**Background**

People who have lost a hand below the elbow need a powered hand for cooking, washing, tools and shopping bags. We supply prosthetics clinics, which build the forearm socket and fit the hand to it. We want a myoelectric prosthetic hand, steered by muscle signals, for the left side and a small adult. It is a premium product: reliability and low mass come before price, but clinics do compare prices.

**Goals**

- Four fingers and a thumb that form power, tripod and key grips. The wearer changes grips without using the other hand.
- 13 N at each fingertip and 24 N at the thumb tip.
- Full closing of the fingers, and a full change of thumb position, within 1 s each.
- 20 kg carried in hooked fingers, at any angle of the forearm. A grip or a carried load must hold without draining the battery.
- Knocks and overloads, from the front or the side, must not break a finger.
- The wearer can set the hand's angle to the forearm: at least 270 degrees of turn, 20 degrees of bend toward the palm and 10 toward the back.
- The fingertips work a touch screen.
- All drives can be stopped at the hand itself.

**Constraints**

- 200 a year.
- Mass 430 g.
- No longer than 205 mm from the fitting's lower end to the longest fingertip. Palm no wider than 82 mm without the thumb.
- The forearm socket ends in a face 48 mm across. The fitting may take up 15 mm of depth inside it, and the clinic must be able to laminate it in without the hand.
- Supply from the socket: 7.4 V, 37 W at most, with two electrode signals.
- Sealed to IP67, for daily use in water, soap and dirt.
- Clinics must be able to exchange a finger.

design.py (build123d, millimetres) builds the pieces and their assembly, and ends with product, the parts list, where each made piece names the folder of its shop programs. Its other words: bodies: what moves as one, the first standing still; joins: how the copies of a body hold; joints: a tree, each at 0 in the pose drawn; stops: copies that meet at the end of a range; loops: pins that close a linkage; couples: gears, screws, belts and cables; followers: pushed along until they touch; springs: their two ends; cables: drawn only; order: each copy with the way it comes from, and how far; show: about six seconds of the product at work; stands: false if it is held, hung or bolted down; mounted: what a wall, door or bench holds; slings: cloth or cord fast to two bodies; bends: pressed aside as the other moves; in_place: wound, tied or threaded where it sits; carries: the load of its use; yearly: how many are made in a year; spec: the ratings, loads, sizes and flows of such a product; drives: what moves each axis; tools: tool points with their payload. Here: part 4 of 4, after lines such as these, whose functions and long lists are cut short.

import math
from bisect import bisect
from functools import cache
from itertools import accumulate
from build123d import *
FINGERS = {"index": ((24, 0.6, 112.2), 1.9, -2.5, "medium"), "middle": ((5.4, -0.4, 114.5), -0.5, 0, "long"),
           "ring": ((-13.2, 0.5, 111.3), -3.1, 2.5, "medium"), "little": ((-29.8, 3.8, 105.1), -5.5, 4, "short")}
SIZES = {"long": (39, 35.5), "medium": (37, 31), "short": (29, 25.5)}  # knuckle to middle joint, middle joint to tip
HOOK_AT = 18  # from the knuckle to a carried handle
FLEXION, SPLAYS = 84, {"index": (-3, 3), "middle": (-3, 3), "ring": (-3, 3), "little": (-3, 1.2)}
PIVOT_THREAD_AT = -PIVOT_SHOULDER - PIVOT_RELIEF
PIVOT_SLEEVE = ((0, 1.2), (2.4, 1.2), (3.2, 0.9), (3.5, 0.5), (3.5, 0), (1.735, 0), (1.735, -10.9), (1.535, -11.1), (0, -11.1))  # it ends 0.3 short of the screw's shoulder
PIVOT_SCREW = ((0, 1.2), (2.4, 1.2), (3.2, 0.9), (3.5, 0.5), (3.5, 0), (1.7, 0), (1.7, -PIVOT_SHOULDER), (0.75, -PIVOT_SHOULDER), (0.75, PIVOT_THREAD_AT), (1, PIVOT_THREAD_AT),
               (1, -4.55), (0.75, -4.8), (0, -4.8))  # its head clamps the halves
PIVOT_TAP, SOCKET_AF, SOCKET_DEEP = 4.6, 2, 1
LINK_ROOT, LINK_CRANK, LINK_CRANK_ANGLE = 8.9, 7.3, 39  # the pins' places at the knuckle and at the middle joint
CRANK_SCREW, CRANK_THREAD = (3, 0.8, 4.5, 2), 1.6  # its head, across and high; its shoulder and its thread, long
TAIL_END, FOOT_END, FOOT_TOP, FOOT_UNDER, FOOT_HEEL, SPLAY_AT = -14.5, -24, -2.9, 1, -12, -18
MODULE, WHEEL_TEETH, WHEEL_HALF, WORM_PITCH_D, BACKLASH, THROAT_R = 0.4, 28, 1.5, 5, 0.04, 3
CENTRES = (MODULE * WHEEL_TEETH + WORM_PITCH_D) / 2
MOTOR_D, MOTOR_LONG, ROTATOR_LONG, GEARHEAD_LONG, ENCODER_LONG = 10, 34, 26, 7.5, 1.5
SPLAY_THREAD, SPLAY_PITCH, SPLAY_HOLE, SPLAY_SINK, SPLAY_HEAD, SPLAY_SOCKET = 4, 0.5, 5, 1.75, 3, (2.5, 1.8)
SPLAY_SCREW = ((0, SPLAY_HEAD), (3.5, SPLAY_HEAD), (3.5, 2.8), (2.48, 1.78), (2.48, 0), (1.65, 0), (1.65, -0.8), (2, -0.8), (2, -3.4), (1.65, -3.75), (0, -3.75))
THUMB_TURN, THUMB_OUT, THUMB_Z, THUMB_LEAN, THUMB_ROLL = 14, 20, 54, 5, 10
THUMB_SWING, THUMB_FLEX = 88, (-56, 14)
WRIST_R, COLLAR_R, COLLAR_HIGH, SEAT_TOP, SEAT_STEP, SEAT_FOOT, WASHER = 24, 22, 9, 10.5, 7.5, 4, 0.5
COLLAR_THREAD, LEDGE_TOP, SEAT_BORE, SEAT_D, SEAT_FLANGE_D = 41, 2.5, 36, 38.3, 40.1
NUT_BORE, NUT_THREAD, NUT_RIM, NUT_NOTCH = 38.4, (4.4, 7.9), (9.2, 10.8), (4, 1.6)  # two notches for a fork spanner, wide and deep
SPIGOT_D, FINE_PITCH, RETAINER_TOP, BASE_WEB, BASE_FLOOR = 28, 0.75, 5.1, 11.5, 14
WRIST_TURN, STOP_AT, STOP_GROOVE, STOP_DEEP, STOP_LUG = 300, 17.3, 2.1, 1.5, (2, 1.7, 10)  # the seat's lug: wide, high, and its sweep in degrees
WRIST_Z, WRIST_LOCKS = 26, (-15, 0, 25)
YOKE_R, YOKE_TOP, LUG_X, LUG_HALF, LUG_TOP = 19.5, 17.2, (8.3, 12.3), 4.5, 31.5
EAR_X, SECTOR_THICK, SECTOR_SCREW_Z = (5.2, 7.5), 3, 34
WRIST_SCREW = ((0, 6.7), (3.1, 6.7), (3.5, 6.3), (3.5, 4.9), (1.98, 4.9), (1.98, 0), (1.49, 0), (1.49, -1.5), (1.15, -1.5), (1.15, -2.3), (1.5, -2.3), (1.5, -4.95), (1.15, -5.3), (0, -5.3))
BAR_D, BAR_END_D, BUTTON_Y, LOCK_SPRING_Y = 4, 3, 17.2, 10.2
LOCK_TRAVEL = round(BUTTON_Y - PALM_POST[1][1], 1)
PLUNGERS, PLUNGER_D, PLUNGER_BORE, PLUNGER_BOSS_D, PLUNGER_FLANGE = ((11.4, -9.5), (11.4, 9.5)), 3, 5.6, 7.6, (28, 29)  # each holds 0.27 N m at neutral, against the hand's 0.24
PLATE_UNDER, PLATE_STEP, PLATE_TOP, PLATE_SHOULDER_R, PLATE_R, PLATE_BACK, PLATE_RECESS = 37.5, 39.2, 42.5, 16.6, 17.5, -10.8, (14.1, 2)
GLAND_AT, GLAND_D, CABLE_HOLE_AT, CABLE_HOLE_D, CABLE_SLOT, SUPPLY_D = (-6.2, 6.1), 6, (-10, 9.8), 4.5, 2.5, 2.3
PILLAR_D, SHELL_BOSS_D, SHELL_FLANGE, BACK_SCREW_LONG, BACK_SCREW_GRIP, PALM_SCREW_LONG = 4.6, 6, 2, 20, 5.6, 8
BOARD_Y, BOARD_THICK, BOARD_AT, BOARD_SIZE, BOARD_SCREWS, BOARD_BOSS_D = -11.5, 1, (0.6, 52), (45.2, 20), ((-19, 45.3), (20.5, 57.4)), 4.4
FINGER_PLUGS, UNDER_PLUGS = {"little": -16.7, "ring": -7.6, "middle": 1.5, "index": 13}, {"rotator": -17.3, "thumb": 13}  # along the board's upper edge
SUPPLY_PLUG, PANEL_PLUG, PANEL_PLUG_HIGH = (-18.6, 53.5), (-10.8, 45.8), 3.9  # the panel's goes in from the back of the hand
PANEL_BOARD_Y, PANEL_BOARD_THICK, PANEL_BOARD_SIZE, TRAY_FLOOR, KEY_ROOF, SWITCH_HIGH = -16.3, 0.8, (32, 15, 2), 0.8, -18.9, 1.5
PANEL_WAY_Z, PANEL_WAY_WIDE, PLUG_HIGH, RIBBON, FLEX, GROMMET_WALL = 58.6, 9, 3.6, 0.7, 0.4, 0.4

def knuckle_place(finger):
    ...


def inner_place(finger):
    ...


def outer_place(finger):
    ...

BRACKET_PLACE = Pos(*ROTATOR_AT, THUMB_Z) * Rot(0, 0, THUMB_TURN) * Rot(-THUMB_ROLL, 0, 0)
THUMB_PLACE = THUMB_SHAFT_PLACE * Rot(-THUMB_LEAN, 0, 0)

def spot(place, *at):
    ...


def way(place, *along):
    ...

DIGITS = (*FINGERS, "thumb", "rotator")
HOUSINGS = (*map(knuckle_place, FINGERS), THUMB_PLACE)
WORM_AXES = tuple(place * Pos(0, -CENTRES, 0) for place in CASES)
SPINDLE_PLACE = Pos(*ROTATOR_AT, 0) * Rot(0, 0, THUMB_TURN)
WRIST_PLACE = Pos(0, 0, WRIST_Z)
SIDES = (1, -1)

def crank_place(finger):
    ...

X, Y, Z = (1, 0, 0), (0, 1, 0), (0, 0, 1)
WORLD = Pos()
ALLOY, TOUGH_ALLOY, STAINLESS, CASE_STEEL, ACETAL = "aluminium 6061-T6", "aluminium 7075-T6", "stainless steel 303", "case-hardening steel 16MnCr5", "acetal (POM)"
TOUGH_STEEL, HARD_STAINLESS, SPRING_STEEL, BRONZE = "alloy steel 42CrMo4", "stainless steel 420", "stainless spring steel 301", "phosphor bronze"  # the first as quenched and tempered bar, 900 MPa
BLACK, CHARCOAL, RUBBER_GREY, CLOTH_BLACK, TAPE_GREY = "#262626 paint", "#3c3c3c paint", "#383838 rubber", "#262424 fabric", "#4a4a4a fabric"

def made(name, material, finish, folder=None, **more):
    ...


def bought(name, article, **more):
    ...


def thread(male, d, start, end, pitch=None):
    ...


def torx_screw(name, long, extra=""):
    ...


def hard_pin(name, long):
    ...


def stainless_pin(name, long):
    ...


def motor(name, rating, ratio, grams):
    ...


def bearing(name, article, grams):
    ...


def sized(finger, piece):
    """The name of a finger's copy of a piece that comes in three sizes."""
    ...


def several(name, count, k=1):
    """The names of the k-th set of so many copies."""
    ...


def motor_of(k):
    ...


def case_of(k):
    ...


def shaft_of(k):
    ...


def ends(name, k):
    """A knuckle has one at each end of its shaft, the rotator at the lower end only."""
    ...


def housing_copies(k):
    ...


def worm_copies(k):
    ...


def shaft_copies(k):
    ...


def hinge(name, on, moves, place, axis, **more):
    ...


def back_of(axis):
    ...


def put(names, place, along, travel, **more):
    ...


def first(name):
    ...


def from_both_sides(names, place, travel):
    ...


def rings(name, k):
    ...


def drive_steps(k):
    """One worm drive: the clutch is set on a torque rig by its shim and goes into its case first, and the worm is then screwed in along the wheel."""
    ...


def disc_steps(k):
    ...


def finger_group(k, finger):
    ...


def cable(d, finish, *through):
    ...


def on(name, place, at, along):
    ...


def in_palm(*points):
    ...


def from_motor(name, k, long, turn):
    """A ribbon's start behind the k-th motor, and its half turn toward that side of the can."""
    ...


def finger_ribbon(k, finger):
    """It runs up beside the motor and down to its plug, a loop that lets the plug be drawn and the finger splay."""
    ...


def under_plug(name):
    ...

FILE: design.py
RIBBON_COLOUR, PANEL_MOUTH, PLUG_MOUTH, PLUG_OFF, BOARD_TOP = "#c8862c plastic", BOARD_Y - BOARD_THICK - PANEL_PLUG_HIGH, BOARD_Y + PLUG_HIGH, 0.9, BOARD_AT[1] + BOARD_SIZE[1] / 2
RIBBON_TURN, RIBBON_LOOP, RIBBON_SIDES = 2.72, 68.5, {"index": 180, "middle": 180, "ring": 0, "little": -78}
NUMBERED, CENTRING = list(enumerate(FINGERS, 1)), ((1, "back"), (2, "palm"))
DRIVES = {k: joint for k, joint in enumerate((*FINGERS, "thumb flexion", "thumb rotation"), 1)}
STEADY = dict.fromkeys(("wrist turn", "wrist flexion", *(f"{finger} splay" for finger in FINGERS)), 0)  # the passive joints stay put while the motors run
BRACKET = ("Back cheek-1", "Palm cheek-1", *several("Cheek screw", 2), *several("Cheek dowel", 2), *shaft_copies(5))
CUFF, BOOT = ("Back cuff-1", "Palm cuff-1", "Side tape-1", "Button ring-1", "Cuff tape-1"), ("Back boot-1", "Palm boot-1", "Boot tape-1", "Ridge tape-1", "Web tape-1")
TUCK = ("Gusset film-1", "Boot gusset-1", "Rim tape-1", "Back rim tape-1")
THUMB = (*housing_copies(5), "Thumb stop pin-1", "Thumb body-1", "Thumb collar-1")
THUMB_SKIN, THUMB_FRONT = (motor_of(5)[0], case_of(5), *THUMB[-2:]), ("Palm cheek-1", "Knuckle bush-10", "Thumb stop pin-1")

product = {
    "name": "Myoelectric hand",
    "yearly": 200,  # of this size and side
    "stands": False, "mounted": ["Collar-1"],
    "pieces": {
        **made("Collar", ALLOY, "aluminium", threads=[thread(False, COLLAR_THREAD, (0, 0, SEAT_FOOT), (0, 0, COLLAR_HIGH), FINE_PITCH)]),
        **made("Wrist seat", TOUGH_ALLOY, "aluminium"),
        **made("Wrist base", TOUGH_ALLOY, "aluminium", threads=[thread(True, SPIGOT_D, (0, 0, 0.6), (0, 0, 3.6), FINE_PITCH)]),
        **made("Retainer", ALLOY, "aluminium", threads=[thread(False, SPIGOT_D, (0, 0, 0.6), (0, 0, RETAINER_TOP), FINE_PITCH)]),
        **made("Friction washer", ACETAL, "white plastic"), **made("Thrust washer", ACETAL, "black plastic"),
        **made("Wrist yoke", TOUGH_ALLOY, "aluminium"), **made("Wrist plate", TOUGH_ALLOY, "aluminium"),
        **made("Wrist pivot screw", TOUGH_STEEL, "steel", threads=[thread(True, 3, (0, 0, -2.3), (0, 0, WRIST_SCREW[-1][1]))]),
        **made("Lock sector", TOUGH_STEEL, "steel", threads=[thread(False, 3, (0, 0, 0), (0, 0, SECTOR_THICK))]),
        **made("Lock bar", TOUGH_STEEL, "steel"), **made("Lock pawl", TOUGH_STEEL, "steel"), **made("Wrist button", ALLOY, "aluminium"),
        **made("Lock spring", SPRING_STEEL, "steel"), **made("Centring spring", "spring steel", "steel"), **made("Centring plunger", STAINLESS, "steel"),
        **made("Bellows", "silicone", "black rubber"),
        **made("Chassis", TOUGH_ALLOY, "aluminium"),
        **made("Rotator mount", TOUGH_ALLOY, "aluminium"), **made("Rotator spindle", HARD_STAINLESS, "steel"),
        **made("Thumb hub", TOUGH_ALLOY, "aluminium"), **made("Back cheek", TOUGH_ALLOY, "aluminium"), **made("Palm cheek", TOUGH_ALLOY, "aluminium"),
        **made("Thumb body", TOUGH_ALLOY, "aluminium"), **made("Thumb collar", "PA12", CHARCOAL), **made("Thumb tip", "rubber NBR", RUBBER_GREY),
        **made("Knuckle housing", TOUGH_ALLOY, "#8c8c90 aluminium", threads=[thread(False, SPLAY_THREAD, (0, FOOT_TOP, SPLAY_AT), (0, FOOT_UNDER, SPLAY_AT), SPLAY_PITCH)]),
        **made("Worm", CASE_STEEL, "steel"), **made("Worm wheel", CASE_STEEL, "steel"), **made("Nose bush", BRONZE, "bronze"), **made("Knuckle shaft", HARD_STAINLESS, "steel"),
        **made("Dog hub", HARD_STAINLESS, "steel"), **made("Shaft sleeve", HARD_STAINLESS, "steel"), **made("Knuckle bush", ACETAL, "black plastic"), **made("Pivot disc", STAINLESS, "steel"),
        **made("Splay screw", TOUGH_STEEL, "steel", threads=[thread(True, SPLAY_THREAD, (0, 0, -0.8), (0, 0, SPLAY_SCREW[-1][1]), SPLAY_PITCH)]),
        **made("Pivot sleeve", STAINLESS, "steel", threads=[thread(False, 2, (0, 0, PIVOT_SLEEVE[-1][1]), (0, 0, PIVOT_SLEEVE[-1][1] + PIVOT_TAP))]),
        **made("Pivot screw", STAINLESS, "steel", threads=[thread(True, 2, (0, 0, PIVOT_THREAD_AT), (0, 0, PIVOT_SCREW[-1][1]))]),
        **made("Pivot bush", ACETAL, "black plastic"),
        # The five tips are of a carbon-filled, conductive compound
        **{name: entry for size in SIZES for piece, material, finish in (
            ("right half", TOUGH_ALLOY, BLACK), ("left half", TOUGH_ALLOY, BLACK), ("sleeve", "rubber NBR", RUBBER_GREY), ("link", SPRING_STEEL, "steel"),
            ("core", TOUGH_ALLOY, BLACK), ("tip", "rubber NBR", RUBBER_GREY)) for name, entry in made(f"{size.title()} {piece}", material, finish).items()},
        **made("Knuckle block", "rubber NBR", RUBBER_GREY), **made("Palm pad", "rubber NBR", RUBBER_GREY), **made("Side pad", "rubber NBR", RUBBER_GREY), **made("Keypad", "rubber NBR", "#2a2a2a rubber"),
        **made("Back shell", "PA12", "black plastic"), **made("Palm shell", "PA12", "black plastic"), **made("Coverplate", "PA12", CHARCOAL),
        **made("Main board", "FR4", "green plastic"), **made("Panel board", "FR4", "green plastic"),

        # The cloth is a stretch knit with a waterproof polyurethane film
        **{name: entry for piece in ("Back cuff", "Palm cuff", "Back boot", "Palm boot") for name, entry in made(piece, "fabric", CLOTH_BLACK).items()},
        **{name: entry for piece in ("Rim tape", "Side tape", "Boot tape", "Button ring") for name, entry in made(piece, "fabric", TAPE_GREY).items()},
        **made("Boot gusset", "fabric", CLOTH_BLACK), **{name: entry for piece in ("Ridge tape", "Web tape", "Cuff tape", "Back rim tape") for name, entry in made(piece, "fabric", TAPE_GREY).items()},
        **made("Coupling nut", TOUGH_ALLOY, "aluminium", threads=[thread(True, COLLAR_THREAD, *((0, 0, z) for z in NUT_THREAD), FINE_PITCH)]),
        **motor("Knuckle motor", "4 W, 3.5 ohm", 36, 15.5), **motor("Rotator motor", "1.3 W, 10 ohm", 25, 11.5),
        **bearing("Thrust bearing", "thrust ball bearing BA 3, 3 x 8 x 3.5, 720 N static", 0.8), **bearing("Bearing", "ball bearing 693 open, 3 x 8 x 3", 0.6),
        **bought("Shim", "shim ring 6 x 8 x 0.2, or 0.1 or 0.3 to leave the worm 0.05 of end float", material="stainless steel 304", finish="steel", grams=0.03),
        **bought("Disc spring", "disc spring 12 x 6.2 x 0.6, 0.95 high, to DIN 2093, 552 N", material="spring steel", finish="blackened steel", grams=0.39, flexible=True),
        **bought("Setting shim", "shim ring 6.2 x 8 x 0.1, or 0.04 to 0.2 in steps of 0.02, to let the clutch go at 3.5 N m", material=SPRING_STEEL, finish="steel", grams=0.02),
        **bought("Wave spring", "wave spring washer 35.6 x 31.7 x 0.6, four waves, 130 N", material=SPRING_STEEL, finish="steel", grams=0.98, flexible=True),
        **bought("Wrist bush", "flanged plain bush 4 x 5.5 x 4, flange 9.5, plastic", material=ACETAL, finish="dark grey plastic", grams=0.13),
        **bought("Potting", "polyurethane potting compound", material="rubber", finish="black rubber", grams=0.03),
        **bought("Supply socket", "sealed circular socket, 6 poles, 3 A each, with lead", material="PBT-GF30", finish="black plastic", grams=0.4),
        **bought("Plate grommet", "slit silicone sleeve 4.5 x 0.4, cut to 5", material="silicone", finish="black rubber", grams=0.03),
        **bought("Gusset film", "elastic hot-melt polyurethane film, 0.15, cut to shape", material="TPU", finish="black rubber", grams=0.13),
        **bought("Light pipe", "light pipe, acrylic, 1.2 mm", material="acrylic", finish="clear", grams=0.01),
        **bought("Knuckle seal", "ORING 8x0.8"), **bought("Wrist seal", "ORING 28.3x1"),
        **hard_pin("Plate dowel", 6), **hard_pin("Hub pin", 8), **hard_pin("Thumb stop pin", 14), **hard_pin("Cheek dowel", 16), **stainless_pin("Root pin", 8),
        **bought("Yoke screw", "ISO4762 M2x8"), **bought("Chassis screw", "ISO10642 M2.5x10"), **bought("Board screw", "ISO7045 M2x5"),
        **bought("Crank pin", "low-head shoulder screw 2 x 4.5, M1.6, hardened stainless steel", material=HARD_STAINLESS, finish="steel", grams=0.17,
                 threads=[thread(True, CRANK_THREAD, (0, 0, -CRANK_SCREW[2]), (0, 0, -sum(CRANK_SCREW[2:])))]),
        **bought("Shell screw", "TAPPING 2.2x9.5"),
        **torx_screw("Disc screw", 5), **torx_screw("Cheek screw", 5), **torx_screw("Sector screw", 5), **torx_screw("Mount screw", 8),
        **torx_screw("Back screw", BACK_SCREW_LONG, ", sealing coat under the head"), **torx_screw("Palm screw", PALM_SCREW_LONG, ", sealing coat under the head"),
    },
    "bodies": {
        "socket": ["Collar-1", "Wrist seat-1", "Coupling nut-1", "Thrust washer-1"],
        "wrist": ["Wrist base-1", "Retainer-1", "Friction washer-1", "Wave spring-1", "Wrist seal-1", "Potting-1", "Supply socket-1", "Wrist yoke-1",
                  *several("Yoke screw", 3), *several("Wrist bush", 2), "Lock spring-1", *several("Centring spring", 2), "Bellows-1"],
        "lock": ["Lock bar-1", "Lock pawl-1", "Wrist button-1"],
        **{f"{side} plunger": [f"Centring plunger-{k}"] for k, side in CENTRING},
        "palm": ["Wrist plate-1", *several("Wrist pivot screw", 2), *several("Lock sector", 2), *several("Sector screw", 2), *several("Plate dowel", 4), "Chassis-1", *several("Chassis screw", 3),
                 *housing_copies(6), *several("Mount screw", 2), "Wrist bush-3", "Knuckle block-1", "Main board-1", *several("Board screw", 2), "Panel board-1", "Back shell-1",
                 *several("Back screw", 3), "Palm shell-1", *several("Palm screw", 3), "Shell screw-1", "Keypad-1", *several("Light pipe", 5), "Coverplate-1", "Palm pad-1", "Side pad-1", *CUFF, *TUCK, *BOOT,
                 "Plate grommet-1"],
        "thumb bracket": [*shaft_copies(6), "Thumb hub-1", "Hub pin-1", *BRACKET],
        "thumb": [*THUMB, "Thumb tip-1"],
        **{f"{digit} worm": worm_copies(k) for k, digit in enumerate(DIGITS, 1)},
        **{f"{finger} knuckle": [*housing_copies(k), f"Root pin-{k}"] for k, finger in NUMBERED},
        **{f"{finger} finger": [*shaft_copies(k), *(sized(finger, piece) for piece in ("right half", "left half", "sleeve")), f"Pivot sleeve-{k}", f"Pivot screw-{k}"] for k, finger in NUMBERED},
        **{f"{finger} link": [sized(finger, "link")] for finger in FINGERS},
        **{f"{finger} tip": [sized(finger, "core"), sized(finger, "tip"), *several("Pivot bush", 2, k), f"Crank pin-{k}"] for k, finger in NUMBERED},
    },
    # Every screw, the retainer and the motors' noses are set in threadlocker, which also seals the yoke's screws and the clutches' sleeves
    "joins": [
        ["Potting-1", "Wrist base-1", "glue"], ["Supply socket-1", "Potting-1", "glue"], *([bush, "Wrist yoke-1", "press"] for bush in several("Wrist bush", 2)),
        ["Lock pawl-1", "Lock bar-1", "press"], ["Wrist button-1", "Lock bar-1", "press"], ["Bellows-1", "Wrist yoke-1", "glue"], *([pin, "Wrist plate-1", "press"] for pin in several("Plate dowel", 4)),
        ["Hub pin-1", "Thumb hub-1", "press"], *([pin, "Thumb hub-1", "press"] for pin in several("Cheek dowel", 2)), ["Wrist bush-3", "Chassis-1", "press"],
        *(join for k in DRIVES for join in (
            *([f"Worm-{k}", name, "glue"] for name in worm_copies(k)[2:]), [f"Nose bush-{k}", case_of(k), "press"],
            [f"Shaft sleeve-{k}", shaft_of(k), "press"], *([bush, case_of(k), "press"] for bush in ends("Knuckle bush", k)))),
        *(join for k, finger in NUMBERED for join in (
            [f"Root pin-{k}", f"Knuckle housing-{k}", "press"], [sized(finger, "tip"), sized(finger, "core"), "snap"],
            *([sized(finger, "sleeve"), sized(finger, half), "glue"] for half in ("right half", "left half")),
            *([bush, sized(finger, "core"), "press"] for bush in several("Pivot bush", 2, k)))),
        ["Thumb stop pin-1", "Knuckle housing-5", "press"], ["Thumb tip-1", "Thumb body-1", "snap"], ["Thumb collar-1", "Thumb body-1", "glue"], ["Coverplate-1", "Back shell-1", "snap"],
        ["Plate grommet-1", "Wrist plate-1", "glue"], *([pipe, "Keypad-1", "glue"] for pipe in several("Light pipe", 5)),
        # Pad and cuff hide the palm's screws; they peel off, and are renewed at service
        ["Keypad-1", "Back shell-1", "glue"], ["Palm pad-1", "Palm shell-1", "glue"], ["Back cuff-1", "Back shell-1", "glue"], ["Palm cuff-1", "Palm shell-1", "glue"],
        ["Button ring-1", "Palm cuff-1", "glue"], ["Boot tape-1", "Palm boot-1", "glue"],
        # The cloth's seams are bonded, not stitched, so that no water passes, and a tape laps each of them on both sides
        ["Back boot-1", "Palm boot-1", "glue"], ["Back cuff-1", "Palm cuff-1", "glue"], ["Boot gusset-1", "Gusset film-1", "glue"],
        *([tape, name, "glue"] for tape, panel in zip(TUCK[2:], BOOT[1::-1]) for name in (panel, "Boot gusset-1")),
        *([tape, cuff, "glue"] for tape in ("Side tape-1", "Cuff tape-1", "Gusset film-1") for cuff in CUFF[:2]),
        *([tape, panel, "glue"] for tape in ("Ridge tape-1", "Web tape-1", "Boot gusset-1") for panel in BOOT[:2]),
        # Polyurethane sealant, renewed at service: pad and cuff lap the shells' seam, and the block's skirt laps their rim; the screws carry the load
        ["Back shell-1", "Palm shell-1", "glue"], ["Palm pad-1", "Back shell-1", "glue"], ["Side pad-1", "Back shell-1", "glue"], ["Side pad-1", "Palm shell-1", "glue"],
        ["Palm cuff-1", "Back shell-1", "glue"], ["Knuckle block-1", "Back shell-1", "glue"], ["Knuckle block-1", "Palm shell-1", "glue"],
    ],
    "joints": [
        hinge("wrist turn", "socket", "wrist", WORLD, Z, range=[-WRIST_TURN / 2, WRIST_TURN / 2], holds_by=["Friction washer-1", "Wrist seat-1"]),
        {"name": "wrist lock", "type": "slide", "on": "wrist", "moves": "lock", "at": (0, 0, WRIST_Z), "axis": back_of(Y), "range": [0, LOCK_TRAVEL]},
        hinge("wrist flexion", "wrist", "palm", WRIST_PLACE, back_of(X), range=[min(WRIST_LOCKS), max(WRIST_LOCKS)], after={"wrist lock": LOCK_TRAVEL}, holds_by=["Lock pawl-1", "Lock sector-1"]),
        *({"name": f"{side} plunger", "type": "slide", "on": "wrist", "moves": f"{side} plunger", "at": (*PLUNGERS[k - 1], LUG_TOP), "axis": back_of(Z), "range": [0, 3.6]} for k, side in CENTRING),
        hinge("thumb rotation", "palm", "thumb bracket", SPINDLE_PLACE * Pos(0, 0, THUMB_Z), Z, range=[0, THUMB_SWING]),
        hinge("rotator motor", "palm", "rotator worm", WORM_AXES[5], Z),
        hinge("thumb flexion", "thumb bracket", "thumb", THUMB_PLACE, X, range=list(THUMB_FLEX)),
        hinge("thumb motor", "thumb", "thumb worm", WORM_AXES[4], Z),
        *(joint for k, finger in NUMBERED for joint in (
            hinge(f"{finger} splay", "palm", f"{finger} knuckle", knuckle_place(finger) * Pos(0, FOOT_UNDER, SPLAY_AT), Y, range=list(SPLAYS[finger]), holds_by=["Knuckle block-1", f"Knuckle housing-{k}"]),
            hinge(finger, f"{finger} knuckle", f"{finger} finger", knuckle_place(finger), back_of(X), range=[0, FLEXION], after=STEADY),
            hinge(f"{finger} motor", f"{finger} knuckle", f"{finger} worm", WORM_AXES[k - 1], Z),
            hinge(f"{finger} middle joint", f"{finger} finger", f"{finger} tip", outer_place(finger), back_of(X)),
            hinge(f"{finger} link", f"{finger} knuckle", f"{finger} link", knuckle_place(finger) * Pos(0, 0, LINK_ROOT), back_of(X)))),
    ],
    "followers": [{"joint": f"{side} plunger", "between": [f"Centring plunger-{k}", "Wrist plate-1"], "toward": -1} for k, side in CENTRING],
    "stops": [
        *({"joint": "wrist turn", "at": side * WRIST_TURN / 2, "between": ["Wrist seat-1", "Wrist base-1"]} for side in SIDES),
        {"joint": "wrist lock", "at": 0, "between": ["Lock pawl-1", "Lock sector-1"]}, {"joint": "wrist lock", "at": LOCK_TRAVEL, "between": ["Wrist button-1", "Wrist yoke-1"]},
        *({"joint": "wrist flexion", "at": end(WRIST_LOCKS), "between": ["Lock sector-1", "Wrist yoke-1"]} for end in (min, max)),
        *({"joint": f"{side} plunger", "at": 0, "between": [f"Centring plunger-{k}", "Wrist yoke-1"]} for k, side in CENTRING),
        # The driven axes home just past their ranges: a finger's link on its halves, the thumb's pin on its cheeks, the spindle's lug in its notch
        *({"joint": f"{finger} splay", "at": end, "between": [f"Knuckle housing-{k}", "Chassis-1"]} for k, finger in NUMBERED for end in SPLAYS[finger]),
    ],
    "loops": [{"between": [f"{finger} link", f"{finger} tip"], "at": spot(crank_place(finger), 0, 0, 0), "axis": way(crank_place(finger), *X)} for finger in FINGERS],
    "couples": [{"follows": f"{digit} motor", "drive": DRIVES[k], "ratio": -WHEEL_TEETH, "between": [f"Worm-{k}", f"Worm wheel-{k}"]} for k, digit in enumerate(DIGITS, 1)],
    # At a friction of 0.1 the worm passes 0.42. 3.5 mN m/A x 36 x 0.8 x 28 x 0.42, less bush and seals, is 1.13 N m/A: 1.4 N m at a finger's limit, 1.7 at the thumb's.
    # The rotator has 3.3 mN m/A x 25 x 0.8 x 28 x 0.42. "brake" is the self-locking worm, and the bridges short the resting motors; there is no other
    "drives": [
        *({"joint": finger, "by": list(motor_of(k)), "rated": 0.45, "peak": 1.4, "speed": 120, "brake": True} for k, finger in NUMBERED),
        {"joint": "thumb flexion", "by": list(motor_of(5)), "rated": 0.45, "peak": 1.7, "speed": 120, "brake": True},
        {"joint": "thumb rotation", "by": list(motor_of(6)), "rated": 0.2, "peak": 0.42, "speed": 160, "brake": True},
    ],
    # The 20 kg hang in the four hooked fingers, on the worms and clutches; an uneven handle puts up to 2.5 N m on one
    "tools": [{"on": sized(finger, "right half"), "at": spot(inner_place(finger), 0, 0, HOOK_AT), "payload_kg": 5} for finger in FINGERS],
    "springs": [
        {"copy": "Lock spring-1", "from": ["wrist", (0, LOCK_SPRING_Y, WRIST_Z)], "to": ["lock", (0, BUTTON_Y, WRIST_Z)]},
        *({"copy": f"Centring spring-{k}", "from": ["wrist", (*PLUNGERS[k - 1], BASE_FLOOR)], "to": [f"{side} plunger", (*PLUNGERS[k - 1], PLUNGER_FLANGE[0])]} for k, side in CENTRING),
    ],
    # Bellows, cuff and boot are bonded all round at both ends: to wrist plate, wrist base and thumb collar too
    "slings": [*([name, "wrist", "palm"] for name in ("Bellows-1", "Back cuff-1", "Palm cuff-1")), *([name, "palm", "thumb"] for name in BOOT[:2])],
    "bends": [*([cloth, name] for cloth in BOOT[1:3] for name in (*BRACKET[:2], *shaft_copies(5), *worm_copies(5))), *(["Boot tape-1", name] for name in THUMB),
              *([cloth, name] for cloth in (CUFF[1], *TUCK[:2]) for name in ("Thumb hub-1", "Cheek screw-1", "Cheek dowel-2", "Splay screw-5", *THUMB_FRONT, *THUMB_SKIN[1:])),
              *([tape, name] for tape in (*TUCK[2:], *BOOT[3:]) for name in THUMB_SKIN), *(["Rim tape-1", name] for name in (*THUMB_FRONT, "Pivot disc-10", "Knuckle seal-10")),
              *(["Ridge tape-1", name] for name in (motor_of(5)[1], *rings("Bearing", 5), "Splay screw-5")),
              *([cloth, name] for cloth in CUFF[:2] for name in ("Collar-1", "Wrist seat-1", "Coupling nut-1")), *([tape, "Wrist base-1"] for tape in (*CUFF[2:], *TUCK[:3])),
              *(["Bellows-1", name] for name in ("Rotator spindle-1", "Shaft sleeve-6", "Pivot disc-11", "Disc screw-11"))],
    # Rails: 7.4 V, 5 A peak, from the battery and its switch in the wearer's socket, by the supply socket (two poles each way, two for the electrodes), a 5 A fuse and
    # a reverse-polarity MOSFET; 3.3 V, 150 mA, from the main board's regulator, for the controller, the encoders, the panel and the sounder.
    # A converter on the panel's bus reads the 7.4 V rail through a divider, for the low-battery warning.
    # Each motor and its encoder have one six-core ribbon, 4.2 wide, to a keyed plug of 2.5 A a contact; half a DRV8847 drives the motor, and two inputs of the controller
    # count the encoder from the open stop. The bridges limit index, middle, ring and little to 1.25 A each, the thumb to 1.5 A and the rotator to 0.55 A, and hold that for
    # half a second. The controller keeps their sum from the supply under 5 A. Where all four fingers press against the thumb, the controller stops them at 0.65 A, which leaves
    # 1.8 N m on the thumb's clutch. The worms are the brakes and take no current. The panel's keys and lights have a four-core lead; the lock key is the stop, and puts all bridges to sleep.
    "cables": [
        cable(SUPPLY_D, "black rubber", ("wrist", (*GLAND_AT, BASE_FLOOR), Z), ("wrist", (-10.5, 12.2, 27), (-0.2, 0.15, 1)),
              *in_palm(((*CABLE_HOLE_AT, PLATE_STEP + 0.8), Z), ((-13.4, 9.6, 51), (-0.9, -0.4, 1)), ((-18.4, 1, 54.6), (-0.15, -1, 0)), ((SUPPLY_PLUG[0], PLUG_MOUTH, SUPPLY_PLUG[1]), back_of(Y)))),
        *(finger_ribbon(k, finger) for k, finger in NUMBERED),
        # The thumb's is bonded along its body and in the chassis' window; between them it passes under the boot's tuck, in a free loop of 58 mm, which spans 40 mm at the most
        cable(RIBBON, RIBBON_COLOUR, *from_motor("thumb", 5, MOTOR_LONG, 180),
              *(on("thumb", THUMB_PLACE, at, along) for at, along in (((-2 * RIBBON_TURN, -CENTRES, -29.8), Z), ((-7.5, -CENTRES, -26.6), (-0.9, 0, 1)), ((-8.2, -7, -21.5), (0.1, 0.5, 1)),
                                                                      ((-7.9, -0.5, -14.3), (0.1, 1, 0.7)))),
              *(on("thumb bracket", BRACKET_PLACE, at, along) for at, along in (((13, 5.9, 11.5), (-1, -0.5, -0.1)), ((8.4, 1.2, 14.5), (-0.2, -0.5, 1)))),
              *in_palm(((21, 7.2, 84), Z), ((17.5, 7.2, 87.5), back_of(X)), ((14, 7.2, 84), back_of(Z)), ((13.6, 7.2, 75), back_of(Z)), ((10.6, 6.9, 72.2), back_of(X)),
                       ((7.6, 3.2, 72.2), back_of(Y)), ((11.2, -3.4, 71.4), (0.9, -1, -0.4)), *under_plug("thumb"))),
        cable(RIBBON, RIBBON_COLOUR, *from_motor("palm", 6, ROTATOR_LONG, -120),
              *in_palm(((-16.2, -1.4, 54), Z), ((-17.2, -3.4, 63.5), (0, -0.4, 1)), ((UNDER_PLUGS["rotator"], -7.3, 67), back_of(Y)), *under_plug("rotator"))),
        # The panel's is 54 mm long and lies in a loop over the main board: it is plugged and unplugged with the back shell held 30 mm off
        cable(FLEX, RIBBON_COLOUR, *in_palm(*(((PANEL_PLUG[0] + x, y, z), along) for x, y, z, along in (
            (0, PANEL_BOARD_Y + FLEX, PANEL_WAY_Z + 0.4, back_of(Z)), (0, PANEL_BOARD_Y + FLEX, PANEL_WAY_Z - 3, back_of(Z)), (3.5, PANEL_MOUTH, PANEL_PLUG[1] + 6, X),
            (16, PANEL_MOUTH - 1, PANEL_PLUG[1] + 6, X), (19, PANEL_MOUTH - 1.3, PANEL_PLUG[1] + 3, back_of(Z)), (16, PANEL_MOUTH - 1.6, PANEL_PLUG[1], back_of(X)),
            (1.6, PANEL_MOUTH - 1.6, PANEL_PLUG[1], back_of(X)), (0, PANEL_MOUTH, PANEL_PLUG[1], Y))))),
    ],
    "order": [
        *(finger_group(k, finger) for k, finger in NUMBERED),
        {"group": "thumb", "steps": [*drive_steps(5), put("Thumb stop pin-1", THUMB_PLACE, X, 15), put("Thumb body-1", THUMB_PLACE, back_of(Z), 42), put("Splay screw-5", THUMB_PLACE, Y, 10)]},
        {"group": "hub", "steps": [first("Thumb hub-1"), put(several("Cheek dowel", 2), BRACKET_PLACE, Y, 18)]},
        {"group": "rotator", "steps": [
            *drive_steps(6), *disc_steps(6), put("@hub", WORLD, Z, 20), put("Hub pin-1", SPINDLE_PLACE, back_of(X), 12),
            put("Back cheek-1", BRACKET_PLACE, back_of(Y), 4), put("Cheek screw-2", BRACKET_PLACE, back_of(Y), 8), put("@thumb", BRACKET_PLACE, Y, 20),
            put("Palm cheek-1", BRACKET_PLACE, Y, 10), put("Cheek screw-1", BRACKET_PLACE, Y, 8), *disc_steps(5)]},
        {"group": "frame", "steps": [first("Chassis-1"), put("Wrist bush-3", WORLD, back_of(Z), 28)]},
        {"group": "hand", "steps": [
            first("Wrist plate-1"), put(several("Plate dowel", 4), WORLD, Z, 8), put("Plate grommet-1", WORLD, Z, 7), put("@rotator", WORLD, Z, 10), put(several("Mount screw", 2), WORLD, back_of(Z), 30),
            put("@frame", WORLD, Z, 85), *(put(name, WORLD, back_of(Z), 30) for name in several("Chassis screw", 3)),
            *(step for k, side in enumerate(SIDES, 1) for step in (put(f"Lock sector-{k}", WORLD, back_of(Z), 25), put(f"Sector screw-{k}", WORLD, (side, 0, 0), 15)))]},
        {"group": "seat", "steps": [first("Wrist seat-1"), put("Coupling nut-1", WORLD, Z, 10), put("Thrust washer-1", WORLD, Z, 4)]},
        {"group": "yoke", "steps": [
            first("Wrist yoke-1"), *({"put": [bush], "path": [(-side * 4, 0, 0), (0, 0, 14)]} for bush, side in zip(several("Wrist bush", 2), SIDES)),
            put(several("Centring plunger", 2), WORLD, back_of(Z), 26), put(several("Centring spring", 2), WORLD, back_of(Z), 18)]},
        {"group": "lock", "steps": [first("Lock bar-1"), put("Lock pawl-1", WORLD, back_of(Y), 8)]},
        {"group": "back", "steps": [first("Back shell-1"), *(put(name, WORLD, back_of(Y), 15) for name in ("Panel board-1", "Keypad-1")), put(several("Light pipe", 5), WORLD, back_of(Y), 8)]},
        first("Wrist base-1"), put("Supply socket-1", WORLD, back_of(Z), 15), {"put": ["Potting-1"], "in_place": "poured"}, put("Wrist seal-1", WORLD, back_of(Z), 12),
        put("@seat", WORLD, back_of(Z), 14), put("Friction washer-1", WORLD, back_of(Z), 10), put("Wave spring-1", WORLD, back_of(Z), 10),
        put("Retainer-1", WORLD, back_of(Z), 10), put("@yoke", WORLD, Z, 8), put(several("Yoke screw", 3), WORLD, back_of(Z), 22),
        put("@hand", WORLD, Z, 30), *from_both_sides(several("Wrist pivot screw", 2), WORLD, 24),
        put("@lock", WORLD, back_of(Y), 48), put("Lock spring-1", WORLD, Y, 18), put("Wrist button-1", WORLD, Y, 10),
        {"put": ["Bellows-1"], "in_place": "opened"},  # it is stretched over the seat and the base
        put("Main board-1", WORLD, back_of(Y), 20), put(several("Board screw", 2), WORLD, back_of(Y), 20),  # its inner plugs go in while the palm is open from both sides
        put("Knuckle block-1", WORLD, Z, 45),
        *(step for k, finger in NUMBERED for step in (put(f"@{finger}", HOUSINGS[k - 1], Z, 130), put(f"Splay screw-{k}", HOUSINGS[k - 1], Y, 30))),
        put("@back", WORLD, back_of(Y), 35), put(several("Back screw", 3), WORLD, back_of(Y), 30),  # the panel is plugged in before the shell is closed
        put("Palm shell-1", WORLD, Y, 35), put([*several("Palm screw", 3), "Shell screw-1"], WORLD, Y, 30),
        {"put": ["Side pad-1"], "path": [(1.5, 0, 0), (0, -35, 0)]}, {"put": ["Cuff tape-1"], "in_place": "threaded"},
        put("Back cuff-1", WORLD, back_of(Y), 35), {"put": ["Palm cuff-1"], "in_place": "threaded"}, put("Side tape-1", WORLD, back_of(X), 25), put("Button ring-1", WORLD, Y, 15),
        *({"put": [name], "in_place": "opened"} for name in TUCK[:2]),  # their opening is stretched over the thumb
        put("Thumb collar-1", THUMB_PLACE, back_of(Z), 45), put("Ridge tape-1", WORLD, X, 30), put("Web tape-1", WORLD, Y, 30),
        put("Back boot-1", WORLD, (1, -1, 0), 40), put("Palm boot-1", WORLD, Y, 30), put("Boot tape-1", WORLD, Y, 30),
        *({"put": [tape], "in_place": "wound"} for tape in TUCK[2:]),  # laid round the boot's root
        put("Thumb tip-1", THUMB_PLACE, back_of(Z), 40), put("Palm pad-1", WORLD, Y, 40), put("Coverplate-1", WORLD, back_of(Y), 35), put("Collar-1", WORLD, back_of(Z), 12),
    ],
    "show": [
        {"move": STEADY | {"thumb flexion": -48, "thumb rotation": 66}, "seconds": 0.9},
        {"move": STEADY | {"index": 40, "middle": 40, "thumb flexion": -22}, "seconds": 0.7},
        {"move": STEADY | {"ring": FLEXION, "little": FLEXION, "wrist turn": -90}, "seconds": 1},
        {"move": STEADY | {"thumb flexion": -40, "wrist turn": -90}, "seconds": 0.3},
        {"move": STEADY | {"thumb rotation": 0, "wrist turn": -90}, "seconds": 0.5},
        {"move": STEADY | {"index": FLEXION, "middle": FLEXION, "thumb flexion": 0, "wrist lock": LOCK_TRAVEL, "wrist turn": -90}, "seconds": 0.6},
        {"move": STEADY | {"wrist flexion": max(WRIST_LOCKS), "wrist turn": -90}, "seconds": 0.5},
        {"move": STEADY, "seconds": 0.8},
        {"move": STEADY | dict.fromkeys(FINGERS, 0) | {"wrist lock": 0}, "seconds": 0.8},
    ],
    "carries": [{"on": [sized(finger, half) for finger in FINGERS for half in ("right half", "left half")], "newtons": 200, "way": Z}],
    "spec": {"grams": 430, "volts": 7.4, "watts": 37, "ip": 67,
             "loads": [*({"on": sized(finger, "tip"), "newtons": 13, "way": back_of(Y)} for finger in FINGERS), {"on": "Thumb tip-1", "newtons": 24, "way": X}]},
}
